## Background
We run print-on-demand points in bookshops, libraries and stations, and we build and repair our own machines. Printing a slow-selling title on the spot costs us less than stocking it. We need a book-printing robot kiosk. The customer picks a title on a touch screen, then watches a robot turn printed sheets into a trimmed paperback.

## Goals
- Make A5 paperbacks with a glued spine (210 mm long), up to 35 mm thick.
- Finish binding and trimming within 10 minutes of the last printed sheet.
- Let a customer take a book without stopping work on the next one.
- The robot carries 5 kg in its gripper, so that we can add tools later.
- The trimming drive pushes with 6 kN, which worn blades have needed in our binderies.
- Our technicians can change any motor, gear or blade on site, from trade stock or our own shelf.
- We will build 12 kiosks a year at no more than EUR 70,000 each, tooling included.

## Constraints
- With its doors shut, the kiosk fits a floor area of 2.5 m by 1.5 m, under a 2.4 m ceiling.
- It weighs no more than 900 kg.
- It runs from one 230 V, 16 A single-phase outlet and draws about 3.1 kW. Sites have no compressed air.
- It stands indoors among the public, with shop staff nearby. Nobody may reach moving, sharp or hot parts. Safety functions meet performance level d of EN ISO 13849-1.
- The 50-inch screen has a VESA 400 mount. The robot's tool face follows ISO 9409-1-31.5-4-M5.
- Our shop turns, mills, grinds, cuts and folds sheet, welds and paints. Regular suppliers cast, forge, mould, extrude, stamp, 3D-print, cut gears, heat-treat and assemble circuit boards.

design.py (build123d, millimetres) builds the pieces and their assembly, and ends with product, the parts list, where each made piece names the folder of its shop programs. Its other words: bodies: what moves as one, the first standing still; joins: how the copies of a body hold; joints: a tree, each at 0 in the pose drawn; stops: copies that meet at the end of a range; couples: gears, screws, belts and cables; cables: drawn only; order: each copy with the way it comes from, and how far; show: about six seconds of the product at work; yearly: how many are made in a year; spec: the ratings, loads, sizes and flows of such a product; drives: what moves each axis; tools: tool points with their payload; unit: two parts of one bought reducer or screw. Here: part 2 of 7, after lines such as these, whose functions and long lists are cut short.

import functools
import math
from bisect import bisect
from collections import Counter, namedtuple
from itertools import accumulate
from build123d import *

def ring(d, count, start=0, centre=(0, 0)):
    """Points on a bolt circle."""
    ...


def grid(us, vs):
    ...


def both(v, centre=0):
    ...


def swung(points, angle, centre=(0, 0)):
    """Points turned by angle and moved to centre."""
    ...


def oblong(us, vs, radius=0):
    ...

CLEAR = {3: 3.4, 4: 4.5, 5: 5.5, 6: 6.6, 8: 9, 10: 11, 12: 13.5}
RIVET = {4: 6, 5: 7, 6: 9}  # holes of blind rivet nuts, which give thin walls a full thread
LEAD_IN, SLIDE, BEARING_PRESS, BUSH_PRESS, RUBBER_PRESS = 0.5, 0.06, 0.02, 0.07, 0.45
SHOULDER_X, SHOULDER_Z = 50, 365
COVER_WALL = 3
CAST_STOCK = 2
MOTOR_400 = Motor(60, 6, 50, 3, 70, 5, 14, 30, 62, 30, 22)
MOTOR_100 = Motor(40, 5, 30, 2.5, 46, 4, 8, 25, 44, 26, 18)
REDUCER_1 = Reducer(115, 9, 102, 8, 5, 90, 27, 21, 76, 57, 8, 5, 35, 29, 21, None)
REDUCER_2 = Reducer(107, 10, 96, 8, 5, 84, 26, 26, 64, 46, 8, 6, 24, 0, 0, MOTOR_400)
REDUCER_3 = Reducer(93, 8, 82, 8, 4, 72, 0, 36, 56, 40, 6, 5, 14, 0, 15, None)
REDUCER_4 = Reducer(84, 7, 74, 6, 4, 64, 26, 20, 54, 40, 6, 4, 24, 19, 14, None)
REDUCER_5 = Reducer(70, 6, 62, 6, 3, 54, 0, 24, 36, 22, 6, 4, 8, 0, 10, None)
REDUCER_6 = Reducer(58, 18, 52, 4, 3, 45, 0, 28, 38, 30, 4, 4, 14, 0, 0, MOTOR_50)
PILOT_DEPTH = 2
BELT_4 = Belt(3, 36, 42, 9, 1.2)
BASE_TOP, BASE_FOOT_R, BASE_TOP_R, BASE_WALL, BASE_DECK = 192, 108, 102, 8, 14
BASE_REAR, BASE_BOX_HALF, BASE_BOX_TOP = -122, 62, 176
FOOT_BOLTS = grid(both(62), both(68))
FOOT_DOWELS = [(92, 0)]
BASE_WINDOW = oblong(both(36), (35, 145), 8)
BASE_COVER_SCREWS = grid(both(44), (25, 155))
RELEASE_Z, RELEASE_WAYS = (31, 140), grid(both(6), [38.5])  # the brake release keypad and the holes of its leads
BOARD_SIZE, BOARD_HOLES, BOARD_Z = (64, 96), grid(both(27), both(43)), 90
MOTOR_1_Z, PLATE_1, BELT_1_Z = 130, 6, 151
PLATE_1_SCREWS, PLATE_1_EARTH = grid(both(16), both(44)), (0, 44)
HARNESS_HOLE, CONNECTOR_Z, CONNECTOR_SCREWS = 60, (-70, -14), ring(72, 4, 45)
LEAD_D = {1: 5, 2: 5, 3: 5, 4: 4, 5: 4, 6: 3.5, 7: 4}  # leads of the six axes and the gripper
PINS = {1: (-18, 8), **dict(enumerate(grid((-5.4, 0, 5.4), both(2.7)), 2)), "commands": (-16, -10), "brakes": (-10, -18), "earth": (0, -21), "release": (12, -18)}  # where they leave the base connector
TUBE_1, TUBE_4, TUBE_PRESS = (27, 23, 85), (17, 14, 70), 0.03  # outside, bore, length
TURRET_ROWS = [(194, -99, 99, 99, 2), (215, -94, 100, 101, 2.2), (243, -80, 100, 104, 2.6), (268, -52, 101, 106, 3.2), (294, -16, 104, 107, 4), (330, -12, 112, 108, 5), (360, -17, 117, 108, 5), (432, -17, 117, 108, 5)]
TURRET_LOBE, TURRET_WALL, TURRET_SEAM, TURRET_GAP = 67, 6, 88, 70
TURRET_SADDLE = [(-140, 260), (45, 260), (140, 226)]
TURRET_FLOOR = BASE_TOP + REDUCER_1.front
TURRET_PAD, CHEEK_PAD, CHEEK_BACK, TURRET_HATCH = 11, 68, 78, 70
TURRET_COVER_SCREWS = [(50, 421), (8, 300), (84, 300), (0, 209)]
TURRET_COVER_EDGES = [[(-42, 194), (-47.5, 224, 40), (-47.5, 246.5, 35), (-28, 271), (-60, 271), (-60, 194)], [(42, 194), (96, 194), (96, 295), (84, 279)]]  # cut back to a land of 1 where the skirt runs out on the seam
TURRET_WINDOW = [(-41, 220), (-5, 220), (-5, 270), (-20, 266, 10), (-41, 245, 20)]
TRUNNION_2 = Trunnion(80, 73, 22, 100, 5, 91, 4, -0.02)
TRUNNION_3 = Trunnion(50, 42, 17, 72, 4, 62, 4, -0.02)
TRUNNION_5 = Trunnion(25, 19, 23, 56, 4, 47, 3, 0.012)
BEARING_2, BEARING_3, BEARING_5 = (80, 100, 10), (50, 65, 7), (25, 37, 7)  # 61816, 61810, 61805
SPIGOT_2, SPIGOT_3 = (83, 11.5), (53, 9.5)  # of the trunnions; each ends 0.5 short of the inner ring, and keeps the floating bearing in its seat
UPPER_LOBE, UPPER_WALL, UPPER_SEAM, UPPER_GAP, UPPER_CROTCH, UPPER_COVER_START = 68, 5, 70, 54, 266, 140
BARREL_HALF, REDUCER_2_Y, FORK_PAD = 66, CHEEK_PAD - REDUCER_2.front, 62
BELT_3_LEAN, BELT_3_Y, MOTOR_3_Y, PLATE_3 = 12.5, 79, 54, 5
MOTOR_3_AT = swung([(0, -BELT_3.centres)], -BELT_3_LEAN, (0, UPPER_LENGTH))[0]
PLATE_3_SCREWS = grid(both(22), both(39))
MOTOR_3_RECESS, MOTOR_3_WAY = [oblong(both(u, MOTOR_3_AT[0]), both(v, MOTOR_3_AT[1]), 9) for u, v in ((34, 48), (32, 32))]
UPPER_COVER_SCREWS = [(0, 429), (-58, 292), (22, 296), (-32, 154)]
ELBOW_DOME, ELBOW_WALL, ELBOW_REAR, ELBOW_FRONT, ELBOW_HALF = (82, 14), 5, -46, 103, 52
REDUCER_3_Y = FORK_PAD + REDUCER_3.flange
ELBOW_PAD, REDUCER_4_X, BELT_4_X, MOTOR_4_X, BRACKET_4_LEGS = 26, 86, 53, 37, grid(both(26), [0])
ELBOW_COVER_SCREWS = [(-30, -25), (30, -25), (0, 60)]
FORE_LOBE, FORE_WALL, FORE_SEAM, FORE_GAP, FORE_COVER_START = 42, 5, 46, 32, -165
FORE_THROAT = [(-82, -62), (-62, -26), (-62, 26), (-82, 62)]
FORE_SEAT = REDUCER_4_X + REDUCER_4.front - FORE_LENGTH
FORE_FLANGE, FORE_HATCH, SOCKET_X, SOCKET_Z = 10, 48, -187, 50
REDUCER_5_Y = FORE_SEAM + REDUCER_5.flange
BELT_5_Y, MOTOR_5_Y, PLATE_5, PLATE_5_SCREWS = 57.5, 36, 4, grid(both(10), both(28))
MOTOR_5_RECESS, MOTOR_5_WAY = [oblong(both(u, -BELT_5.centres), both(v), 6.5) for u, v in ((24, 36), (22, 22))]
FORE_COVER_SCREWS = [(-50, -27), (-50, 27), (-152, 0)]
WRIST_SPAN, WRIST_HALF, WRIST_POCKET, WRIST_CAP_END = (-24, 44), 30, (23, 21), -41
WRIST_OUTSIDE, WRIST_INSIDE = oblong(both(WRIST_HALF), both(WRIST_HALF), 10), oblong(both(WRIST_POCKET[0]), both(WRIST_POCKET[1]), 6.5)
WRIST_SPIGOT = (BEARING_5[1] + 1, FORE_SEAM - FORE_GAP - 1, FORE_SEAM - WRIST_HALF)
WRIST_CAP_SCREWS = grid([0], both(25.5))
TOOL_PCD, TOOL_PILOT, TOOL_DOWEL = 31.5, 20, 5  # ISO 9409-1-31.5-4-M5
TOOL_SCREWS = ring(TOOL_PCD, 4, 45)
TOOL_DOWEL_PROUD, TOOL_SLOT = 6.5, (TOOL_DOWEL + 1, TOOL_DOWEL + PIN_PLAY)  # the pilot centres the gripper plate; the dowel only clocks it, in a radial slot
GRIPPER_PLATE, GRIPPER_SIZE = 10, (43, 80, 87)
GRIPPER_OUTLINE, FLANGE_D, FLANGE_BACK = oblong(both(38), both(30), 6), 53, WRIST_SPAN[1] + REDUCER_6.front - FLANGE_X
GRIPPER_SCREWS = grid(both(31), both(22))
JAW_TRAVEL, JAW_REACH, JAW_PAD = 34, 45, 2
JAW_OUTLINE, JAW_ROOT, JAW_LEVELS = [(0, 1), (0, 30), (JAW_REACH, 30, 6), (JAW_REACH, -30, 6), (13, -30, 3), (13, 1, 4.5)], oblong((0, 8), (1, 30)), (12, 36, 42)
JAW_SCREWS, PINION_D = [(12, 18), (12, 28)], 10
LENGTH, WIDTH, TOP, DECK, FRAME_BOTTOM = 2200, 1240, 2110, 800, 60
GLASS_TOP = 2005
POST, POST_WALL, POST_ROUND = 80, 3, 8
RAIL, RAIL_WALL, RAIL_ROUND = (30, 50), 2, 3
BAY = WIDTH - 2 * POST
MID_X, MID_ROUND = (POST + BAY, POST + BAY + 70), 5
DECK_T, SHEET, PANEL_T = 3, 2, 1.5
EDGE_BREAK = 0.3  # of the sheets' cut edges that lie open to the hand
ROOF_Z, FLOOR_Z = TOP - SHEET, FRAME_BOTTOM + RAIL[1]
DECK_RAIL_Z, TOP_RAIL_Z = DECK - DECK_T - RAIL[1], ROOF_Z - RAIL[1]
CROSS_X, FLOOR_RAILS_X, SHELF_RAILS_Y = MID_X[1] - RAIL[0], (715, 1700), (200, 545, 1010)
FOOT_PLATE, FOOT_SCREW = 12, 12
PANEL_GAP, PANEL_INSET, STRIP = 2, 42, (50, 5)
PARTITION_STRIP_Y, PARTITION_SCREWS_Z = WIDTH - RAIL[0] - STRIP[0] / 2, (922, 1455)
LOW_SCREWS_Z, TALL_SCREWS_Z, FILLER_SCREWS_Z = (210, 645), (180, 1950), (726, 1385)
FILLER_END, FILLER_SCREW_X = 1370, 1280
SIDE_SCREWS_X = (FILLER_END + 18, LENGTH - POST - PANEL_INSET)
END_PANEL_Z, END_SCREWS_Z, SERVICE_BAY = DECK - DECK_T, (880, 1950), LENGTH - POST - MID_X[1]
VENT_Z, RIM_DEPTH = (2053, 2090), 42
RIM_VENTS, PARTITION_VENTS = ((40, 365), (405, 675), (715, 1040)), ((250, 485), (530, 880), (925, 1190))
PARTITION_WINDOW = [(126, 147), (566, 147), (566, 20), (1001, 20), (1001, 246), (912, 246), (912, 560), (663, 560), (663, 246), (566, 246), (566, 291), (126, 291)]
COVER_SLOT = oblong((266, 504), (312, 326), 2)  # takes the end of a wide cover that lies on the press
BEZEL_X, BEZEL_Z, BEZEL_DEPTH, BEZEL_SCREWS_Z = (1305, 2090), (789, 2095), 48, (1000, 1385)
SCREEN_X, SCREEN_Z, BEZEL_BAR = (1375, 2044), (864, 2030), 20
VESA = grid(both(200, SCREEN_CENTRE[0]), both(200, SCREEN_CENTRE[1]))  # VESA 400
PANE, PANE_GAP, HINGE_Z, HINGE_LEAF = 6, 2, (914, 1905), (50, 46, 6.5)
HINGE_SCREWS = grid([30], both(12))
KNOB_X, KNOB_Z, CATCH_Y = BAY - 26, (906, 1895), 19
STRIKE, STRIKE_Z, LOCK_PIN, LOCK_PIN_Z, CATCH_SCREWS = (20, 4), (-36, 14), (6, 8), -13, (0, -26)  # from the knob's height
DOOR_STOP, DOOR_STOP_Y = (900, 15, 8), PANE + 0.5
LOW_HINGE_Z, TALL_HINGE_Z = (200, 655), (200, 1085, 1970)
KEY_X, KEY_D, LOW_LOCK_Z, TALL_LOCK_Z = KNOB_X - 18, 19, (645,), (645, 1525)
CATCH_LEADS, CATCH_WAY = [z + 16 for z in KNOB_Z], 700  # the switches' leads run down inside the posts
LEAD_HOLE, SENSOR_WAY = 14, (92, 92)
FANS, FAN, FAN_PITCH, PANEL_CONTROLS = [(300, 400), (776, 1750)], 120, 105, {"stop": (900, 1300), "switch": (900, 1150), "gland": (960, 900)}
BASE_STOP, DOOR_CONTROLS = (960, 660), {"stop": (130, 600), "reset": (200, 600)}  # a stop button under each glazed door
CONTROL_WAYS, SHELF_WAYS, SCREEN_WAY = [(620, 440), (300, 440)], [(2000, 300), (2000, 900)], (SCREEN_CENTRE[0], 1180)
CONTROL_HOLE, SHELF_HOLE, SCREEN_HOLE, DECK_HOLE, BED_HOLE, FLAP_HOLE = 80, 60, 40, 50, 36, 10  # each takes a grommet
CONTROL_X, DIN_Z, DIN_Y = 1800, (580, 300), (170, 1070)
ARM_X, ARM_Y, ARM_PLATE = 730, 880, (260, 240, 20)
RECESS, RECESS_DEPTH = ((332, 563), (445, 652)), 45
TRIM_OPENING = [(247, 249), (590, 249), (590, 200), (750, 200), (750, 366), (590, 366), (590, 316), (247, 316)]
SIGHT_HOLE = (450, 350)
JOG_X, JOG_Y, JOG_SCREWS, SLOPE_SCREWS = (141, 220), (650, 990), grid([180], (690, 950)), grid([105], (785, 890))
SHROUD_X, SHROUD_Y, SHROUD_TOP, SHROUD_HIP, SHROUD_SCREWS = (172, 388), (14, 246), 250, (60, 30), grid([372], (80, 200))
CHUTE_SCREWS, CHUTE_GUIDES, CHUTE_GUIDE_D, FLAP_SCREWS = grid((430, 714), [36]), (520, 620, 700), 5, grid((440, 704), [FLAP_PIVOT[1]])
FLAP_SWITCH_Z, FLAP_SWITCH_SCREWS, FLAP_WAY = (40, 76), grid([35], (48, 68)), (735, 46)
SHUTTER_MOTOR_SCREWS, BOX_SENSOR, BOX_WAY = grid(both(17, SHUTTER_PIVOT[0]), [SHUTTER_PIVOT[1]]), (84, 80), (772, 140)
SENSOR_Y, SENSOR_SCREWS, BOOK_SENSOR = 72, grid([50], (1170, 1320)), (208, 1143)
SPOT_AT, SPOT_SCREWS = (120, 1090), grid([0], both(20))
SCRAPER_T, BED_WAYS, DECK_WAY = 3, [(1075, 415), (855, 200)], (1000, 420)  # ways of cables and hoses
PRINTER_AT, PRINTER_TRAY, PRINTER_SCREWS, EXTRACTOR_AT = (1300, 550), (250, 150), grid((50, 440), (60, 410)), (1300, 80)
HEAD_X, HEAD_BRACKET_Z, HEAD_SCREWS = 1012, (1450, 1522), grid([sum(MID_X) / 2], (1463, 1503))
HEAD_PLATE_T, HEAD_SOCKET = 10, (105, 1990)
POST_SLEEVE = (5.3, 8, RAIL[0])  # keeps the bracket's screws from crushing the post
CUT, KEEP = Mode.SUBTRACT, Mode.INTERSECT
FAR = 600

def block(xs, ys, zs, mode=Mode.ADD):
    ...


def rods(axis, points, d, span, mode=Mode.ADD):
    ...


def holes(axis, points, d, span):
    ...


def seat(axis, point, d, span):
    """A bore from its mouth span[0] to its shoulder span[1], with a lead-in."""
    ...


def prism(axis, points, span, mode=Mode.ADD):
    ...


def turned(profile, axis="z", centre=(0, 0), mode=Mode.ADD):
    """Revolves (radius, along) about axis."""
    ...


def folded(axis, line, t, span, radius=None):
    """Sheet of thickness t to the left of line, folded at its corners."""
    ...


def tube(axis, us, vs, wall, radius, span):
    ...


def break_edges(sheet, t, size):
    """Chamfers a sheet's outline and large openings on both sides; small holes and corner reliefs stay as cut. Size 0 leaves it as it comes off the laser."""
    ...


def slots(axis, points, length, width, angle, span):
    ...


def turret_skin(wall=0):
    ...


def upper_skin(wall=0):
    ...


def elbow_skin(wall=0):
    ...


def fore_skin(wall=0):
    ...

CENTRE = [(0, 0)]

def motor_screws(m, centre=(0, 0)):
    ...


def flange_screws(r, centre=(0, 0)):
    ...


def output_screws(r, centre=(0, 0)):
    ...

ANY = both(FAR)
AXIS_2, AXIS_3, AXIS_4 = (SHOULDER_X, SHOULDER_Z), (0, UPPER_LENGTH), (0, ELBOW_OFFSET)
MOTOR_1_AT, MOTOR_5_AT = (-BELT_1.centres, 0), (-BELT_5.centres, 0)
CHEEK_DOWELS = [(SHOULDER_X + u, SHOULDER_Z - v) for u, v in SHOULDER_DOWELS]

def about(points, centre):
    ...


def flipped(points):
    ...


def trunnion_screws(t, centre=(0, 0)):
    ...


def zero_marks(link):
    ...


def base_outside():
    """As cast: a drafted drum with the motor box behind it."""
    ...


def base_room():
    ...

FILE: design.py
@functools.cache
def make_base():
    with BuildPart() as base:
        add(base_outside())
        add(base_room(), mode=CUT)
        block((BASE_REAR, FAR), ANY, (0, BASE_TOP), KEEP)
        seat("z", (0, 0), REDUCER_1.body, (BASE_TOP, BASE_TOP - BASE_DECK - 1))
        holes("z", flange_screws(REDUCER_1), 5, (BASE_TOP - BASE_DECK - 1, BASE_TOP))
        holes("z", about(PLATE_1_SCREWS, MOTOR_1_AT), 18, (MOTOR_1_Z, MOTOR_1_Z + PLATE_1))
        holes("z", about(PLATE_1_SCREWS, MOTOR_1_AT), 5, (MOTOR_1_Z, MOTOR_1_Z + PLATE_1 + 15))
        holes("z", FOOT_BOLTS, 10, (0, 27))
        holes("z", FOOT_DOWELS, 8, (0, 27))
        prism("x", BASE_WINDOW, (BASE_REAR, BASE_REAR + BASE_WALL + 1), CUT)
        holes("x", BASE_COVER_SCREWS, 4, (BASE_REAR, BASE_REAR + BASE_WALL + 1))
        zero_marks("base")
    return base.part


@functools.cache
def make_base_cover():
    with BuildPart() as cover:
        prism("x", oblong(both(53), (14, 166), 8), (BASE_REAR - 3, BASE_REAR))
        holes("x", BASE_COVER_SCREWS, CLEAR[4], ANY)
        holes("x", about(BOARD_HOLES, (0, BOARD_Z)), 3, ANY)
        holes("x", RELEASE_WAYS, 6, ANY)
    return cover.part


@functools.cache
def make_brake_keypad():
    """Each key frees one brake for as long as it is held, also while the drives are off."""
    with BuildPart() as keypad:
        prism("x", oblong(both(20), RELEASE_Z, 4), (BASE_REAR - 5, BASE_REAR - 3))
        rods("x", grid([0], range(55, 131, 15)), 11, (BASE_REAR - 6, BASE_REAR - 5))
    return keypad.part


@functools.cache
def make_output_board():
    with BuildPart() as board:
        prism("z", oblong(both(BOARD_SIZE[0] / 2), both(BOARD_SIZE[1] / 2)), (0, 1.6))
        holes("z", BOARD_HOLES, 3.2, (0, 1.6))
    return board.part


@functools.cache
def make_board_spacer():
    with BuildPart() as spacer:
        prism("z", ring(6.3, 6), (0, 5))
        rods("z", CENTRE, 3, (-3, 0))
        holes("z", CENTRE, 3, (1, 5))
    return spacer.part


@functools.cache
def make_base_connector():
    """Shuts the hole under the arm and holds its leads; the harness unplugs above it, the cabinet's cables below."""
    flange = -DECK_T - ARM_PLATE[2]
    with BuildPart() as connector:
        rods("z", CENTRE, HARNESS_HOLE - 1, (flange, CONNECTOR_Z[1]))
        rods("z", CENTRE, 84, (flange - 4, flange))
        rods("z", CENTRE, 56, (CONNECTOR_Z[0], flange - 4))
        holes("z", CONNECTOR_SCREWS, CLEAR[4], ANY)
    return connector.part


def motor_plate(m, corners, screws, screw, thick, angle, earths=()):
    """Carries a motor on its pilot; the slots tension the belt."""
    with BuildPart() as plate:
        prism("z", corners, (0, thick))
        holes("z", CENTRE, m.pilot + 0.3, (0, thick))
        holes("z", motor_screws(m), m.screw, (0, thick))
        for earth in earths:
            holes("z", [earth], 4, (0, thick))
        slots("z", screws, CLEAR[screw] + 2, CLEAR[screw], angle, (0, thick))
    return plate.part


@functools.cache
def make_motor_plate_1():
    return motor_plate(MOTOR_400, oblong(both(33), both(51), 12), PLATE_1_SCREWS, 5, PLATE_1, 0, [PLATE_1_EARTH])


@functools.cache
def make_motor_plate_3():
    return motor_plate(MOTOR_400, oblong(both(32), both(46), 8), PLATE_3_SCREWS, 4, PLATE_3, 90)


@functools.cache
def make_motor_plate_5():
    return motor_plate(MOTOR_100, oblong(both(22), both(34), 6), PLATE_5_SCREWS, 4, PLATE_5, 0)


def cable_tube(size):
    """Keeps the harness off the spinning hollow shaft; pressed in up to its collar, on a knurl."""
    outside, bore, length = size
    r = outside / 2 + TUBE_PRESS
    with BuildPart() as liner:
        turned([(bore / 2, -length), (r - LEAD_IN, -length), (r, 1 - length), (r, 0), (outside / 2 + 4, 0), (outside / 2 + 4, 3), (bore / 2 + 1, 3), (bore / 2, 2)])
    return liner.part


@functools.cache
def make_cable_tube_1():
    return cable_tube(TUBE_1)


@functools.cache
def make_cable_tube_4():
    return cable_tube(TUBE_4)


@functools.cache
def make_cable_clamp_1():
    """Slit rubber insert that grips the leads at the turning end of the cable tube: the coil below it takes the twist of axis 1, the loop above it the swing of axis 2."""
    r = TUBE_1[1] / 2 + RUBBER_PRESS
    with BuildPart() as clamp:
        turned([(0, -6), (r, -6), (r, -15), (r - 1, -16), (0, -16)])
        for k in range(2, 8):
            holes("z", [PINS[k]], LEAD_D[k], ANY)
    return clamp.part


def fork_gap(floor, half, top):
    """The room between two cheeks, above floor."""
    return [(*p, 0) for p in floor] + [(floor[-1][0], top), (floor[0][0], top)], both(half)


@functools.cache
def turret_gap():
    with BuildPart() as gap:
        prism("y", *fork_gap(TURRET_SADDLE, TURRET_GAP, 450))
        rods("y", [AXIS_2], REDUCER_2.out_d + 2, (CHEEK_PAD - CAST_STOCK, FAR), CUT)
    return gap.part


@functools.cache
def turret_room():
    floor, wall = TURRET_FLOOR + TURRET_PAD, TURRET_GAP + TURRET_WALL
    with BuildPart() as room:
        add(turret_skin(TURRET_WALL))
        for side in (-1, 1):
            prism("y", TURRET_WINDOW, (side * 80, side * (TURRET_SEAM + 4)))
        block(ANY, ANY, (0, floor), CUT)
        prism("y", *fork_gap([(x, z - TURRET_WALL - 2) for x, z in TURRET_SADDLE], wall, 450), CUT)
        rods("y", [AXIS_2], TRUNNION_2.flange + 6, both(CHEEK_BACK + CAST_STOCK), CUT)
        rods("y", TURRET_COVER_SCREWS[:3], 14, both(TURRET_SEAM + CAST_STOCK), CUT)
    return room.part


@functools.cache
def turret_skirt_room():
    pad = REDUCER_1.out_d / 2 + 4
    low = TURRET_FLOOR - PILOT_DEPTH
    with BuildPart() as room:
        turned([(0, 170), (90, 170), (88, TURRET_FLOOR + 2, 8), (pad + 2, TURRET_FLOOR + 2), (pad, low), (0, low)])
        block(ANY, both(TURRET_SEAM - 14), ANY, KEEP)
    return room.part


@functools.cache
def make_turret():
    with BuildPart() as turret:
        add(turret_skin())
        block(ANY, both(TURRET_SEAM), ANY, KEEP)
        for room in (turret_gap(), turret_room(), turret_skirt_room()):
            add(room, mode=CUT)
        seat("z", (0, 0), REDUCER_1.out_d, (TURRET_FLOOR - PILOT_DEPTH, TURRET_FLOOR))
        holes("z", CENTRE, TUBE_1[0], (TURRET_FLOOR, TURRET_FLOOR + TURRET_PAD + 1))
        holes("z", output_screws(REDUCER_1), CLEAR[5], (TURRET_FLOOR, TURRET_FLOOR + TURRET_PAD + 1))
        holes("z", CENTRE, TURRET_HATCH, (245, 262))
        block(both(40, SHOULDER_X), (0, CHEEK_PAD), both(40, SHOULDER_Z), CUT)
        for side in (-1, 1):
            holes("y", [AXIS_2], TRUNNION_2.flange + 2, (side * CHEEK_BACK, side * TURRET_SEAM))
            holes("y", TURRET_COVER_SCREWS, 4, (side * (TURRET_SEAM - 12), side * TURRET_SEAM))
        holes("y", output_screws(REDUCER_2, AXIS_2), CLEAR[6], (0, CHEEK_BACK))
        holes("y", CHEEK_DOWELS, 5, (0, CHEEK_BACK))
        seat("y", AXIS_2, SPIGOT_2[0] + SLIDE, (-CHEEK_BACK, 0))
        holes("y", trunnion_screws(TRUNNION_2, AXIS_2), 4, (-CHEEK_BACK, 0))
        zero_marks("turret")
    return turret.part


def side_cover(outer, inner, side, seam, xs, zs, screws):
    """The part of a link's skin beyond its seam, with a boss for each screw. It is bedded on liquid gasket, which is not drawn"""
    with BuildPart() as room:
        add(inner)
        block((xs[0] + COVER_WALL, xs[1]), (side * (seam - 1), side * FAR), (zs[0] + COVER_WALL, zs[1]), KEEP)
        rods("y", screws, 12, ANY, CUT)
    with BuildPart() as cover:
        add(outer)
        block(xs, (side * seam, side * FAR), zs, KEEP)
        add(room.part, mode=CUT)
        holes("y", screws, CLEAR[4], ANY)
        holes("y", screws, 8, (side * (seam + COVER_WALL), side * FAR))
    return cover.part


def turret_cover(side):
    shell = side_cover(turret_skin(), turret_skin(COVER_WALL), side, TURRET_SEAM, ANY, (TURRET_ROWS[0][0] + 0.5, FAR), TURRET_COVER_SCREWS)
    with BuildPart() as cover:
        add(shell)
        for edge in TURRET_COVER_EDGES:
            prism("y", edge, ANY, CUT)
        x, z = TURRET_COVER_SCREWS[0]
        block(both(4, x), (side * (TURRET_SEAM + COVER_WALL), side * FAR), (z, FAR), CUT)  # the top screw's counterbore runs out through the rim
    return cover.part


@functools.cache
def make_turret_drive_cover():
    return turret_cover(1)


@functools.cache
def make_turret_cable_cover():
    return turret_cover(-1)


def trunnion_outside(t, spigot):
    """From the flange's rim to the journal's end; spigot: its diameter, its length, and, if a neck follows, where the journal begins."""
    r = (t.journal + t.fit) / 2
    step = [(spigot[0] / 2 - 0.01, 0), (spigot[0] / 2 - 0.01, spigot[1] - LEAD_IN), (spigot[0] / 2 - LEAD_IN, spigot[1])]
    neck = [(r + 1.5, z) for z in spigot[1:]] if len(spigot) > 2 else []
    return [(t.flange / 2, 0), *step, *neck, (r, spigot[-1]), (r, t.length - LEAD_IN), (r - LEAD_IN, t.length)]


def trunnion(t, spigot):
    """Hollow stub axle of a fork's cable side; z = 0 is the face that bears on the cheek."""
    with BuildPart() as stub:
        turned([(t.bore / 2 + LEAD_IN, -t.thick), (t.flange / 2 - LEAD_IN, -t.thick), (t.flange / 2, LEAD_IN - t.thick), *trunnion_outside(t, spigot),
                (t.bore / 2 + LEAD_IN, t.length), (t.bore / 2, t.length - LEAD_IN), (t.bore / 2, LEAD_IN - t.thick)])
        holes("z", trunnion_screws(t), CLEAR[t.screw], (-t.thick, 0))
    return stub.part


@functools.cache
def make_shoulder_trunnion():
    return trunnion(TRUNNION_2, SPIGOT_2)


@functools.cache
def make_elbow_trunnion():
    return trunnion(TRUNNION_3, SPIGOT_3)


@functools.cache
def make_wrist_trunnion():
    return trunnion(TRUNNION_5, WRIST_SPIGOT)


@functools.cache
def upper_gap():
    with BuildPart() as gap:
        prism("x", oblong(both(UPPER_GAP), (UPPER_CROTCH, 470), 6), (-110, 95))
    return gap.part


@functools.cache
def upper_room(wall=UPPER_WALL):
    hub, cored = 2 * UPPER_LOBE - 12, REDUCER_2.body - 6
    with BuildPart() as walls:
        prism("x", oblong(both(UPPER_GAP + UPPER_WALL + 0.5), (UPPER_CROTCH - UPPER_WALL - 1, FAR), 10), ANY)
        for side, pad in ((1, REDUCER_3.od), (-1, TRUNNION_3.flange)):
            rods("y", [AXIS_3], pad + 2, (0, side * (FORK_PAD + CAST_STOCK)))
        holes("y", [AXIS_3], TRUNNION_3.journal - 2 * CAST_STOCK, (-UPPER_SEAM, -UPPER_GAP))
        rods("y", UPPER_COVER_SCREWS[:3], 14, both(UPPER_SEAM + CAST_STOCK))
        block(ANY, (MOTOR_3_Y - 8, MOTOR_3_Y + CAST_STOCK), (160, UPPER_CROTCH))
        block(ANY, (MOTOR_3_Y - 8, UPPER_SEAM - 8), (154, 164))
        prism("y", oblong(both(29, MOTOR_3_AT[0]), both(29, MOTOR_3_AT[1]), 10), (0, UPPER_SEAM), CUT)
    with BuildPart() as room:
        add(upper_skin(wall))
        rods("y", CENTRE, hub, (REDUCER_2_Y - 12, 100), CUT)
        rods("y", CENTRE, hub, (-100, 14 - BARREL_HALF), CUT)
        turned([(0, -90), (44, -90), (45, -40), (cored / 2, 0), (cored / 2, REDUCER_2_Y + CAST_STOCK), (REDUCER_2.od / 2 - 2, REDUCER_2_Y + CAST_STOCK), (REDUCER_2.od / 2 - 3, 90), (0, 90)], "y")
        add(walls.part, mode=CUT)
        for side in (-1, 1):
            block(ANY, (side * (UPPER_SEAM - 10), side * FAR), (UPPER_COVER_START - 14, 164), CUT)
    return room.part


@functools.cache
def make_upper_arm():
    with BuildPart() as arm:
        add(upper_skin())
        for side in (-1, 1):
            block(ANY, (side * UPPER_SEAM, side * FAR), (UPPER_COVER_START, FAR), CUT)
        for room in (upper_gap(), upper_room()):
            add(room, mode=CUT)
        holes("y", CENTRE, REDUCER_2.od + 2, (REDUCER_2_Y, FAR))
        seat("y", (0, 0), REDUCER_2.body, (REDUCER_2_Y, REDUCER_2_Y - 13))
        holes("y", flange_screws(REDUCER_2), 5, (REDUCER_2_Y - 13, REDUCER_2_Y))
        holes("y", CENTRE, BEARING_2[1] - BEARING_PRESS, (-FAR, BEARING_2[2] - BARREL_HALF))
        prism("y", MOTOR_3_RECESS, (MOTOR_3_Y, FAR), CUT)
        prism("y", MOTOR_3_WAY, (MOTOR_3_Y - 9, FAR), CUT)
        holes("y", about(PLATE_3_SCREWS, MOTOR_3_AT), 4, (MOTOR_3_Y - 9, MOTOR_3_Y))
        holes("y", [AXIS_3], REDUCER_3.od + 3, (FORK_PAD, FAR))
        seat("y", AXIS_3, REDUCER_3.body, (FORK_PAD, 0))
        holes("y", flange_screws(REDUCER_3, AXIS_3), 4, (0, FORK_PAD))
        holes("y", [AXIS_3], TRUNNION_3.flange + 3, (-FAR, -FORK_PAD))
        seat("y", AXIS_3, SPIGOT_3[0] + SLIDE, (-FORK_PAD, 0))
        holes("y", trunnion_screws(TRUNNION_3, AXIS_3), 4, (-FORK_PAD, 0))
        for side in (-1, 1):
            holes("y", UPPER_COVER_SCREWS, 4, (side * (UPPER_SEAM - 12), side * UPPER_SEAM))
        zero_marks("upper arm")
    return arm.part


def upper_cover(side):
    return side_cover(upper_skin(), upper_skin(COVER_WALL), side, UPPER_SEAM, ANY, (UPPER_COVER_START + 0.5, FAR), UPPER_COVER_SCREWS)


@functools.cache
def make_upper_belt_cover():
    return upper_cover(1)


@functools.cache
def make_upper_cable_cover():
    return upper_cover(-1)


@functools.cache
def elbow_room(wall=ELBOW_WALL):
    with BuildPart() as room:
        add(elbow_skin(wall))
        rods("y", CENTRE, REDUCER_3.body + 14, (ELBOW_PAD - 1.5, FAR), CUT)
        rods("y", CENTRE, BEARING_3[1] + 14, (-FAR, 11 - ELBOW_HALF), CUT)
        block((REDUCER_4_X - 12, FAR), ANY, ANY, CUT)
        turned([(0, 60), (REDUCER_4.body / 2 - 3, 60), (REDUCER_4.body / 2 - 3, REDUCER_4_X + CAST_STOCK), (REDUCER_4.od / 2 - 2, REDUCER_4_X + CAST_STOCK), (REDUCER_4.od / 2 - 2, 130), (0, 130)], "x", AXIS_4)
        turned([(0, -70), (26, -70), (27, -30), (0, -30)], "y")
        rods("x", ELBOW_COVER_SCREWS, 12, (ELBOW_REAR - CAST_STOCK, ELBOW_REAR + 14), CUT)
        block((ELBOW_REAR - CAST_STOCK, ELBOW_REAR + 14), both(6), (60, FAR), CUT)
        for side in (-1, 1):
            block((ELBOW_REAR - CAST_STOCK, ELBOW_REAR + 14), (side * 30, side * FAR), (-FAR, -25), CUT)
    return room.part


@functools.cache
def make_elbow():
    face = REDUCER_3_Y - REDUCER_3.front
    with BuildPart() as elbow:
        add(elbow_skin())
        block((ELBOW_REAR, ELBOW_FRONT), ANY, ANY, KEEP)
        add(elbow_room(), mode=CUT)
        holes("y", CENTRE, REDUCER_3.body + 3, (face + PILOT_DEPTH, FAR))
        seat("y", (0, 0), REDUCER_3.out_d, (face + PILOT_DEPTH, face))
        holes("y", output_screws(REDUCER_3), CLEAR[5], (0, face))
        holes("y", CENTRE, 52, (0, ELBOW_PAD))
        holes("y", CENTRE, BEARING_3[1] - BEARING_PRESS, (-FAR, BEARING_3[2] - ELBOW_HALF))
        holes("y", CENTRE, BEARING_3[1] - 5, (-FAR, 12 - ELBOW_HALF))
        holes("x", [AXIS_4], REDUCER_4.od + 2, (REDUCER_4_X, FAR))
        seat("x", AXIS_4, REDUCER_4.body, (REDUCER_4_X, REDUCER_4_X - 13))
        holes("x", flange_screws(REDUCER_4, AXIS_4), 4, (REDUCER_4_X - 13, REDUCER_4_X))
        holes("x", ELBOW_COVER_SCREWS, 4, (ELBOW_REAR, ELBOW_REAR + 11))
        zero_marks("elbow")
    return elbow.part


@functools.cache
def make_elbow_cover():
    with BuildPart() as room:
        add(elbow_skin(COVER_WALL))
        rods("x", ELBOW_COVER_SCREWS, 12, ANY, CUT)
    with BuildPart() as cover:
        add(elbow_skin())
        block((-FAR, ELBOW_REAR), ANY, ANY, KEEP)
        add(room.part, mode=CUT)
        holes("x", ELBOW_COVER_SCREWS, CLEAR[4], ANY)
        holes("x", ELBOW_COVER_SCREWS, 8, (-FAR, ELBOW_REAR - COVER_WALL))
    return cover.part


BRACKET_4_T, BRACKET_4_HEIGHT, BRACKET_4_MOTOR = 5, REDUCER_4_X - REDUCER_4.rear - MOTOR_4_X, (0, -BELT_4.centres)
BRACKET_4_SIDE = [(20.5, -BELT_4.centres - 21, 4), (20.5, -6, 4.5), (32, -6, 4), (32, 6, 4), (11, 6, 3), (11, -12, 8)]
BRACKET_4_OUTLINE = BRACKET_4_SIDE + [(-u, v, r) for u, v, r in BRACKET_4_SIDE[::-1]]
BRACKET_4_POSTS = [oblong(both(6, u), both(6), 4) for u, _ in BRACKET_4_LEGS]
BRACKET_4_HOLE, WASHER_4 = 6, (4.3, 12, 1.6)  # the bracket shifts 1 each way on its screws, to tension the belt


@functools.cache
def make_motor_bracket_4():
    """Stands on two legs behind the reducer; the harness passes through its notch. The origin lies on axis 4, in the motor's face."""
    with BuildPart() as bracket:
        prism("z", BRACKET_4_OUTLINE, (0, BRACKET_4_T))
        for leg in BRACKET_4_POSTS:
            prism("z", leg, (BRACKET_4_T, BRACKET_4_HEIGHT))
        seat("z", BRACKET_4_MOTOR, MOTOR_100.pilot, (0, BRACKET_4_T))
        holes("z", motor_screws(MOTOR_100, BRACKET_4_MOTOR), 4, (0, BRACKET_4_T))
        holes("z", BRACKET_4_LEGS, BRACKET_4_HOLE, (0, BRACKET_4_HEIGHT))
    return bracket.part


@functools.cache
def make_washer(bore, d, t):
    with BuildPart() as washer:
        rods("z", CENTRE, d, (0, t))
        holes("z", CENTRE, bore, (0, t))
    return washer.part


@functools.cache
def fore_gap():
    with BuildPart() as gap:
        prism("y", [*FORE_THROAT, (FORE_THROAT[-1][0], 75), (65, 75), (65, -75), (FORE_THROAT[0][0], -75)], both(FORE_GAP))
        rods("x", CENTRE, FORE_HATCH - 2 * CAST_STOCK, (-80, 0))
    return gap.part


@functools.cache
def fore_room():
    with BuildPart() as room:
        add(fore_skin(FORE_WALL))
        block((-FAR, FORE_SEAT + FORE_FLANGE), ANY, ANY, CUT)
        prism("y", [*[(x - 6, z) for x, z in FORE_THROAT], (100, 62), (100, -62)], ANY, CUT)
        block((-146, 0), (MOTOR_5_Y - 8, MOTOR_5_Y + CAST_STOCK), ANY, CUT)
        prism("y", oblong(both(19, MOTOR_5_AT[0]), both(19), 8), (0, FORE_SEAM))
        for side in (-1, 1):
            block((FORE_COVER_START - 25, -142), (side * (FORE_SEAM - 8), side * FAR), ANY, CUT)
        rods("z", [(SOCKET_X, 0)], 22, (42, FAR), CUT)
    return room.part


@functools.cache
def make_forearm():
    rear = FORE_SEAT - PILOT_DEPTH
    with BuildPart() as forearm:
        add(fore_skin())
        block((rear, FAR), ANY, ANY, KEEP)
        for side in (-1, 1):
            block((FORE_COVER_START, FAR), (side * FORE_SEAM, side * FAR), ANY, CUT)
        for room in (fore_gap(), fore_room()):
            add(room, mode=CUT)
        seat("x", (0, 0), REDUCER_4.out_d, (rear, FORE_SEAT))
        holes("x", CENTRE, FORE_HATCH, (FORE_THROAT[1][0] - 8, 0))
        holes("x", CENTRE, TUBE_4[0], (rear, FORE_SEAT + FORE_FLANGE + 1))
        holes("x", output_screws(REDUCER_4), CLEAR[4], (rear, FORE_SEAT + FORE_FLANGE + 1))
        prism("y", MOTOR_5_RECESS, (MOTOR_5_Y, FAR), CUT)
        prism("y", MOTOR_5_WAY, (MOTOR_5_Y - 9, FAR), CUT)
        holes("y", about(PLATE_5_SCREWS, MOTOR_5_AT), 4, (MOTOR_5_Y - 9, MOTOR_5_Y))
        seat("y", (0, 0), REDUCER_5.body, (FORE_SEAM, 0))
        holes("y", flange_screws(REDUCER_5), 3, (FORE_SEAM - 10, FORE_SEAM))
        seat("y", (0, 0), WRIST_SPIGOT[0], (-FORE_SEAM, 0))
        holes("y", trunnion_screws(TRUNNION_5), 3, (-FORE_SEAM, 10 - FORE_SEAM))
        for side in (-1, 1):
            holes("y", FORE_COVER_SCREWS, 4, (side * (FORE_SEAM - 11), side * FORE_SEAM))
        holes("z", [(SOCKET_X, 0)], 16, (SOCKET_Z, FAR))
        holes("z", [(SOCKET_X, 0)], 10, (40, FAR))
        zero_marks("forearm")
    return forearm.part


def fore_cover(side):
    return side_cover(fore_skin(), fore_skin(COVER_WALL), side, FORE_SEAM, (FORE_COVER_START + 0.5, FAR), ANY, FORE_COVER_SCREWS)


@functools.cache
def make_fore_belt_cover():
    return fore_cover(1)


@functools.cache
def make_fore_cable_cover():
    return fore_cover(-1)


@functools.cache
def make_tool_socket():
    """Brass feed-through with its angled plug."""
    with BuildPart() as socket:
        turned([(0, -8), (5, -8), (5, 0), (7, 0), (7, 6), (5.5, 6), (5.5, 16), (6.5, 16), (6.5, 28), (5, 28), (5, 49), (0, 49)])
        rods("x", [(0, 43)], 9, (0, 14))
        rods("x", [(0, 43)], 11, (14, 30))
    return socket.part


@functools.cache
def make_wrist_housing():
    face = REDUCER_5_Y - REDUCER_5.front
    with BuildPart() as wrist:
        prism("x", WRIST_OUTSIDE, WRIST_SPAN)
        prism("x", WRIST_INSIDE, WRIST_SPAN, CUT)
        seat("y", (0, 0), REDUCER_5.out_d, (WRIST_HALF, face))
        holes("y", output_screws(REDUCER_5), CLEAR[4], (0, face))
        seat("y", (0, 0), BEARING_5[1], (-WRIST_HALF, 0))
        holes("x", flange_screws(REDUCER_6), 3, (WRIST_SPAN[1] - 10, WRIST_SPAN[1]))
        holes("x", WRIST_CAP_SCREWS, 3, (WRIST_SPAN[0], WRIST_SPAN[0] + 9))
        zero_marks("wrist")
    return wrist.part


@functools.cache
def make_wrist_cap():
    with BuildPart() as cap:
        prism("x", WRIST_OUTSIDE, (WRIST_CAP_END, WRIST_SPAN[0]))
        fillet(cap.edges().group_by(Axis.X)[0], 8)
        prism("x", WRIST_INSIDE, (WRIST_CAP_END + COVER_WALL, WRIST_SPAN[0]), CUT)
        holes("x", WRIST_CAP_SCREWS, CLEAR[3], ANY)
        holes("x", WRIST_CAP_SCREWS, 6.2, (-FAR, WRIST_SPAN[0] - 4))
    return cap.part


@functools.cache
def make_tool_flange():
    """ISO 9409-1-31.5-4-M5; z = 0 is the tool face."""
    back, pilot, r = FLANGE_BACK, REDUCER_6.out_d / 2, FLANGE_D / 2
    rim = back - PILOT_DEPTH
    with BuildPart() as flange:
        turned([(TOOL_PILOT / 2, back), (pilot, back), (pilot, rim + LEAD_IN), (pilot + LEAD_IN, rim), (r - LEAD_IN, rim), (r, rim + LEAD_IN), (r, -LEAD_IN), (r - LEAD_IN, 0), (TOOL_PILOT / 2 + LEAD_IN, 0), (TOOL_PILOT / 2, -LEAD_IN)])
        holes("z", TOOL_SCREWS, 5, (back, 0))
        holes("z", [(TOOL_PCD / 2, 0)], TOOL_DOWEL, (back, 0))
        holes("z", output_screws(REDUCER_6), CLEAR[4], (back, 0))
        holes("z", output_screws(REDUCER_6), 7.5, (-4.2, 0))
    return flange.part


@functools.cache
def make_gripper_plate():
    with BuildPart() as plate:
        prism("z", GRIPPER_OUTLINE, (0, GRIPPER_PLATE))
        turned([(0, -3), (TOOL_PILOT / 2 - LEAD_IN, -3), (TOOL_PILOT / 2 - 0.02, -2.5), (TOOL_PILOT / 2 - 0.02, 0), (0, 0)])
        holes("z", TOOL_SCREWS, CLEAR[5], (0, GRIPPER_PLATE))
        holes("z", TOOL_SCREWS, 9.5, (GRIPPER_PLATE - 5.5, GRIPPER_PLATE))
        slots("z", [(TOOL_PCD / 2, 0)], *TOOL_SLOT, 0, (0, GRIPPER_PLATE))
        holes("z", GRIPPER_SCREWS, 4, (0, GRIPPER_PLATE))
    return plate.part

def gripper_track(play, span, mode):
    """The T of a slide with its rack, or their slot."""
    front, rack = GRIPPER_SIZE[0], PINION_D / 2 + 0.2
    block((front - 12 - play, front - 5 + play), (rack - play, 18 + play), span, mode)
    block((front - 5, front + 2), (8 - play, 16 + play), span, mode)
    block((front - 12 - play, front - 5 + play), (rack - play, 8), (span[0] - 16, span[1]), mode)


def gripper_pinion(play, mode):
    """On the shaft of the gripper's motor, between both racks."""
    front = GRIPPER_SIZE[0]
    rods("x", CENTRE, PINION_D + 12 * play, (front - 12 - play, front - 5 + play), mode)
    rods("x", CENTRE, 6 + 2 * play, (8 - play, front - 12), mode)


@functools.cache
def make_gripper_pinion():
    with BuildPart() as pinion:
        gripper_pinion(0, Mode.ADD)
    return pinion.part


@functools.cache
def make_gripper_body():
    length, width, height = GRIPPER_SIZE
    with BuildPart() as track:
        gripper_track(0.05, (12 - JAW_TRAVEL, 42), Mode.ADD)
    with BuildPart() as gripper:
        prism("x", oblong(both(width / 2), both(height / 2), 3), (0, length))
        add(track.part, mode=CUT)
        add(track.part, rotation=(180, 0, 0), mode=CUT)
        gripper_pinion(0.05, CUT)
        holes("x", GRIPPER_SCREWS, CLEAR[4], (0, length))
        holes("x", GRIPPER_SCREWS, 8, (12, length))
    return gripper.part


@functools.cache
def make_gripper_slide():
    front = GRIPPER_SIZE[0] + 2
    with BuildPart() as slide:
        gripper_track(0, (12, 42), Mode.ADD)
        holes("x", JAW_SCREWS, 4, (front - 10, front))
    return slide.part


@functools.cache
def make_jaw():
    """Both jaws are alike; each root keeps to its own side, so that they pass as they close."""
    with BuildPart() as jaw:
        prism("z", JAW_OUTLINE, JAW_LEVELS[1:])
        prism("z", JAW_ROOT, JAW_LEVELS[:2])
        holes("x", JAW_SCREWS, CLEAR[4], (0, 8))
    return jaw.part


@functools.cache
def make_jaw_pad():
    with BuildPart() as pad:
        prism("z", oblong((15, JAW_REACH - 2), both(27), 4), (JAW_LEVELS[1] - JAW_PAD, JAW_LEVELS[1]))
    return pad.part


# ---------------------------------------------------------------- frame
ALL = both(3000)


def post(hinges, catch=None, locks=(), leads=False, sensor=False):
    """The outer corner lies on the origin. hinges, locks: their heights; catch: how far in the locks sit."""
    inside = (POST - POST_WALL, POST)
    with BuildPart() as upright:
        tube("z", (0, POST), (0, POST), POST_WALL, POST_ROUND, (FRAME_BOTTOM, ROOF_Z))
        holes("y", hinge_holes(POST + PANE_GAP, -1, hinges), RIVET[5], (0, POST_WALL))
        if locks:
            holes("y", catch_holes(catch, locks), RIVET[4], inside)
        if leads:
            holes("y", grid([catch], CATCH_LEADS), 10, inside)
            holes("y", [(catch, CATCH_WAY)], LEAD_HOLE, inside)
        if sensor:
            holes("x", SENSOR_SCREWS, RIVET[4], inside)
    return upright.part


def hinge_holes(pivot, way, heights=HINGE_Z):
    return [(pivot + way * u, z + v) for z in heights for u, v in HINGE_SCREWS]


def catch_holes(at, heights):
    return [(at, z + v) for z in heights for v in CATCH_SCREWS]


@functools.cache
def make_near_post():
    return post(HINGE_Z + LOW_HINGE_Z, CATCH_Y - SHEET, KNOB_Z, True, True)


@functools.cache
def make_far_post():
    return post(HINGE_Z, CATCH_Y, KNOB_Z, True)


@functools.cache
def make_rear_post():
    return post(LOW_HINGE_Z)


@functools.cache
def make_service_post():
    return post(TALL_HINGE_Z, CATCH_Y - SHEET, LOW_LOCK_Z)


@functools.cache
def make_front_mid_post():
    with BuildPart() as upright:
        tube("z", MID_X, (0, RAIL[0]), POST_WALL, MID_ROUND, (FRAME_BOTTOM, ROOF_Z))
        holes("x", catch_holes(CATCH_Y - SHEET, KNOB_Z) + catch_holes(CATCH_Y, LOW_LOCK_Z), RIVET[4], (MID_X[0], MID_X[0] + POST_WALL))
        holes("x", grid([CATCH_Y - SHEET], CATCH_LEADS), 10, (MID_X[0], MID_X[0] + POST_WALL))
        holes("x", [(CATCH_Y - SHEET, CATCH_WAY)], LEAD_HOLE, (MID_X[0], MID_X[0] + POST_WALL))
        holes("y", HEAD_SCREWS, POST_SLEEVE[1], (0, RAIL[0]))
    return upright.part


@functools.cache
def make_back_mid_post():
    with BuildPart() as upright:
        tube("z", MID_X, (-RAIL[0], 0), POST_WALL, MID_ROUND, (FRAME_BOTTOM, ROOF_Z))
        holes("y", hinge_holes(MID_X[0] - PANE_GAP, 1), RIVET[5], (-POST_WALL, 0))
        holes("x", catch_holes(SHEET - CATCH_Y, TALL_LOCK_Z), RIVET[4], (MID_X[1] - POST_WALL, MID_X[1]))
    return upright.part


def rail(length):
    with BuildPart() as bar:
        tube("x", (0, RAIL[0]), (0, RAIL[1]), RAIL_WALL, RAIL_ROUND, (0, length))
    return bar.part


@functools.cache
def make_bay_rail():
    return rail(BAY)


@functools.cache
def make_rear_rail():
    return rail(SERVICE_BAY)


@functools.cache
def make_cross_rail():
    return rail(WIDTH - 2 * RAIL[0])


@functools.cache
def make_arm_rail():
    return rail(CROSS_X - RAIL[0])


@functools.cache
def make_arm_leg():
    """Props an arm rail on the floor, so that the arm's plate doesn't rock."""
    return rail(DECK_RAIL_Z - FLOOR_Z - SHEET)


def strip(top, screws, bottom=FLOOR_Z):
    """Flat bar behind the panels, tapped for their screws."""
    with BuildPart() as bar:
        block(both(STRIP[0] / 2), (PANEL_T, PANEL_T + STRIP[1]), (bottom, top))
        holes("y", grid([0], screws), 5, ANY)
    return bar.part


@functools.cache
def make_low_strip():
    return strip(DECK_RAIL_Z, LOW_SCREWS_Z)


@functools.cache
def make_tall_strip():
    return strip(TOP_RAIL_Z, TALL_SCREWS_Z + FILLER_SCREWS_Z)


@functools.cache
def make_end_strip():
    return strip(TOP_RAIL_Z, END_SCREWS_Z, END_PANEL_Z)


@functools.cache
def make_partition_strip():
    return strip(GLASS_TOP, PARTITION_SCREWS_Z, DECK)


@functools.cache
def make_door_stop():
    """Backs the edge of a pane or of the base door, so that it can't be pushed in."""
    length, width, t = DOOR_STOP
    with BuildPart() as bar:
        block(both(length / 2), (DOOR_STOP_Y, DOOR_STOP_Y + t), (0, width))
    return bar.part


@functools.cache
def make_foot_plate():
    with BuildPart() as plate:
        prism("z", oblong(both(POST / 2), both(POST / 2), POST_ROUND), (-FOOT_PLATE, 0))
        holes("z", CENTRE, FOOT_SCREW, ANY)
    return plate.part


@functools.cache
def make_levelling_foot():
    with BuildPart() as foot:
        turned([(0, 0), (40, 0), (40, 6), (14, 18), (0, 18)])
        prism("z", ring(20, 6), (18, 26))
        rods("z", CENTRE, FOOT_SCREW, (26, 85))
    return foot.part


def post_notches(xs, mid=True):
    """Clears the posts out of a level sheet."""
    for x in xs:
        for y in (0, WIDTH):
            block(both(POST, x), both(POST, y), ALL, CUT)
    for y in (0, WIDTH) if mid else ():
        block(MID_X, both(RAIL[0], y), ALL, CUT)


@functools.cache
def make_floor():
    with BuildPart() as floor:
        block((24, LENGTH - 24), (24, WIDTH - 24), (0, SHEET))
        post_notches((0, LENGTH))
    return floor.part


def on_arm_plate(points):
    return swung(points, -90, (ARM_X, ARM_Y))


@functools.cache
def make_deck(edge=EDGE_BREAK):
    with BuildPart() as deck:
        block((0, MID_X[1]), (0, WIDTH), (-DECK_T, 0))
        post_notches([0])
        prism("z", oblong(*RECESS, 4), ANY, CUT)
        prism("z", [(*p, 4) for p in TRIM_OPENING], ANY, CUT)
        holes("z", [SIGHT_HOLE], 100, ANY)
        holes("z", [SENSOR_WAY, BOX_WAY], LEAD_HOLE, ANY)
        holes("z", [(ARM_X, ARM_Y)], HARNESS_HOLE, ANY)
        holes("z", on_arm_plate(FOOT_BOLTS + FOOT_DOWELS), CLEAR[10], ANY)
        holes("z", JOG_SCREWS + SLOPE_SCREWS + CHUTE_SCREWS, RIVET[4], ANY)
        holes("z", SHROUD_SCREWS, CLEAR[4], ANY)
        holes("z", [DECK_WAY], DECK_HOLE, ANY)
        holes("z", [FLAP_WAY], FLAP_HOLE, ANY)
        break_edges(deck, DECK_T, edge)
    return deck.part


@functools.cache
def make_arm_plate():
    with BuildPart() as plate:
        block(both(ARM_PLATE[1] / 2), both(ARM_PLATE[0] / 2), (-ARM_PLATE[2], 0))
        holes("z", CENTRE, HARNESS_HOLE, ANY)
        holes("z", CONNECTOR_SCREWS, 4, (-ARM_PLATE[2], 12 - ARM_PLATE[2]))
        holes("z", FOOT_BOLTS, CLEAR[10], ANY)
        holes("z", FOOT_DOWELS, 8, ANY)
    return plate.part


def tray(axis, us, vs, at, depth, t):
    """A sheet square to axis, whose outer face lies at at, with four flanges of that depth."""
    way, others = math.copysign(1, depth), [a for a in "xyz" if a != axis]
    flats = [(a + 2 * t, b - 2 * t) for a, b in (us, vs)]
    for k, (across, along) in enumerate((others, others[::-1])):
        lo, hi = (us, vs)[k]
        line = [(lo, at + 3 * t * way), (lo, at), (hi, at), (hi, at + 3 * t * way)][::int(way)]
        folded(along, line if across < axis else flipped(line)[::-1], t, flats[1 - k])
        for edge in ((lo, lo + t), (hi - t, hi)):
            spans = {axis: (at + 2 * t * way, at + depth), across: edge, along: (flats[1 - k][0] - t + 0.3, flats[1 - k][1] + t - 0.3)}
            block(*(spans[a] for a in "xyz"))


@functools.cache
def make_recess_tray():
    with BuildPart() as pan:
        tray("z", *[(a - PANEL_T, b + PANEL_T) for a, b in RECESS], -RECESS_DEPTH, RECESS_DEPTH - DECK_T, PANEL_T)
    return pan.part


@functools.cache
def make_shelf():
    with BuildPart() as shelf:
        block((MID_X[1], LENGTH - POST + RAIL[0]), (RAIL[0] + 2, WIDTH - RAIL[0] - 2), (-DECK_T, 0))
        post_notches([LENGTH], False)
        holes("z", SHELF_WAYS, SHELF_HOLE, ANY)
        holes("z", about(PRINTER_SCREWS, PRINTER_AT), CLEAR[6], ANY)
    return shelf.part


@functools.cache
def make_partition():
    with BuildPart() as wall:
        block((0, SHEET), (RAIL[0], WIDTH - RAIL[0]), (0, ROOF_Z - DECK))
        prism("x", [(*p, 2) for p in PARTITION_WINDOW], ANY, CUT)
        prism("x", COVER_SLOT, ANY, CUT)
        for vent in PARTITION_VENTS:
            block(ANY, vent, [z - DECK for z in VENT_Z], CUT)
        holes("x", about([HEAD_SOCKET], (0, -DECK)), 16.3, ANY)
        holes("x", about(grid([PARTITION_STRIP_Y], PARTITION_SCREWS_Z), (0, -DECK)), CLEAR[6], ANY)
    return wall.part


@functools.cache
def make_roof(edge=EDGE_BREAK):
    with BuildPart() as roof:
        prism("z", oblong((0, LENGTH), (0, WIDTH), POST_ROUND), (0, SHEET))
        holes("z", about(SPOT_SCREWS, SPOT_AT), CLEAR[5], ANY)
        break_edges(roof, SHEET, edge)
    return roof.part


@functools.cache
def make_roof_rim():
    with BuildPart() as rim:
        folded("x", [(0, GLASS_TOP), (RIM_DEPTH, GLASS_TOP), (RIM_DEPTH, ROOF_Z)], PANEL_T, (0, BAY))
        for vent in RIM_VENTS:
            block(vent, ANY, VENT_Z, CUT)
    return rim.part


@functools.cache
def make_control_plate():
    with BuildPart() as plate:
        block((0, DECK_T), (DIN_Y[0] - 20, DIN_Y[1] + 20), (FLOOR_Z + SHEET, DECK_RAIL_Z))
        holes("x", din_screws(DIN_Z), RIVET[5], ANY)
        holes("x", about(BOARD_HOLES, CONTROL_BOARD), 3, ANY)
        holes("x", CONTROL_WAYS, CONTROL_HOLE, ANY)
    return plate.part


# ---------------------------------------------------------------- cladding
def corner_trim(bottom, hinges, edge):
    with BuildPart() as trim:
        folded("z", [(-SHEET, POST), (-SHEET, -SHEET), (POST, -SHEET)], SHEET, (bottom, TOP), POST_ROUND)
        holes("y", hinge_holes(POST + PANE_GAP, -1, hinges), CLEAR[6], (-SHEET, 0))
        break_edges(trim, SHEET, edge)
    return trim.part


@functools.cache
def make_cell_trim(edge=EDGE_BREAK):
    return corner_trim(DECK, HINGE_Z, edge)


@functools.cache
def make_rear_trim(edge=EDGE_BREAK):
    return corner_trim(FRAME_BOTTOM, LOW_HINGE_Z, edge)


@functools.cache
def make_service_trim(edge=EDGE_BREAK):
    return corner_trim(FRAME_BOTTOM, TALL_HINGE_Z, edge)


@functools.cache
def make_fascia(edge=EDGE_BREAK):
    with BuildPart() as fascia:
        block((0, BAY), (-SHEET, 0), (GLASS_TOP, TOP))
        break_edges(fascia, SHEET, edge)
    return fascia.part


def panel(xs, top, screws, bottom=FLOOR_Z):
    """Sheet with a return flange above and below, which stop short of the strips."""
    zs = (bottom + PANEL_GAP, top - PANEL_GAP)
    block(xs, (0, PANEL_T), (zs[0] + 2 * PANEL_T, zs[1] - 2 * PANEL_T))
    folded("x", [(20, zs[1]), (0, zs[1]), (0, zs[0]), (20, zs[0])], PANEL_T, (xs[0] + 70, xs[1] - 70))
    holes("y", screws, CLEAR[6], ANY)


def fan_grille(centre):
    holes("y", fan_screws(centre), CLEAR[4], ANY)
    slots("y", grid([centre[0]], range(centre[1] - 40, centre[1] + 41, 10)), 88, 5, 0, ANY)


def bay_screws(zs):
    return grid((PANEL_INSET, BAY - PANEL_INSET), zs)


@functools.cache
def make_base_panel(edge=EDGE_BREAK):
    with BuildPart() as sheet:
        panel((PANEL_GAP, BAY - PANEL_GAP), DECK_RAIL_Z, bay_screws(LOW_SCREWS_Z))
        holes("y", [BASE_STOP], 22.3, ANY)
        break_edges(sheet, PANEL_T, edge)
    return sheet.part


@functools.cache
def make_end_panel(edge=EDGE_BREAK):
    with BuildPart() as sheet:
        panel((PANEL_GAP, BAY - PANEL_GAP), TOP_RAIL_Z, bay_screws(END_SCREWS_Z), END_PANEL_Z)
        holes("y", [PANEL_CONTROLS["stop"], PANEL_CONTROLS["switch"]], 22.3, ANY)
        holes("y", [PANEL_CONTROLS["gland"]], 20.3, ANY)
        fan_grille(FANS[1])
        break_edges(sheet, PANEL_T, edge)
    return sheet.part


SIDE_PANEL_X = (FILLER_END + PANEL_GAP, LENGTH - POST - PANEL_GAP)


@functools.cache
def make_screen_panel(edge=EDGE_BREAK):
    with BuildPart() as sheet:
        panel(SIDE_PANEL_X, TOP_RAIL_Z, grid(SIDE_SCREWS_X, TALL_SCREWS_Z) + VESA)
        holes("y", [SCREEN_WAY], SCREEN_HOLE, ANY)
        break_edges(sheet, PANEL_T, edge)
    return sheet.part


@functools.cache
def make_filler_panel(edge=EDGE_BREAK):
    with BuildPart() as sheet:
        block((MID_X[1] + PANEL_GAP, FILLER_END), (0, PANEL_T), (FLOOR_Z + PANEL_GAP, TOP_RAIL_Z - PANEL_GAP))
        holes("y", grid([FILLER_SCREW_X], FILLER_SCREWS_Z), CLEAR[6], ANY)
        break_edges(sheet, PANEL_T, edge)
    return sheet.part


@functools.cache
def make_bezel_bar():
    with BuildPart() as bar:
        tube("z", both(BEZEL_BAR / 2), both(BEZEL_BAR / 2), RAIL_WALL, RAIL_ROUND, (900, 1900))
        holes("x", grid([0], BEZEL_SCREWS_Z), RIVET[4], (-BEZEL_BAR, 0))
    return bar.part
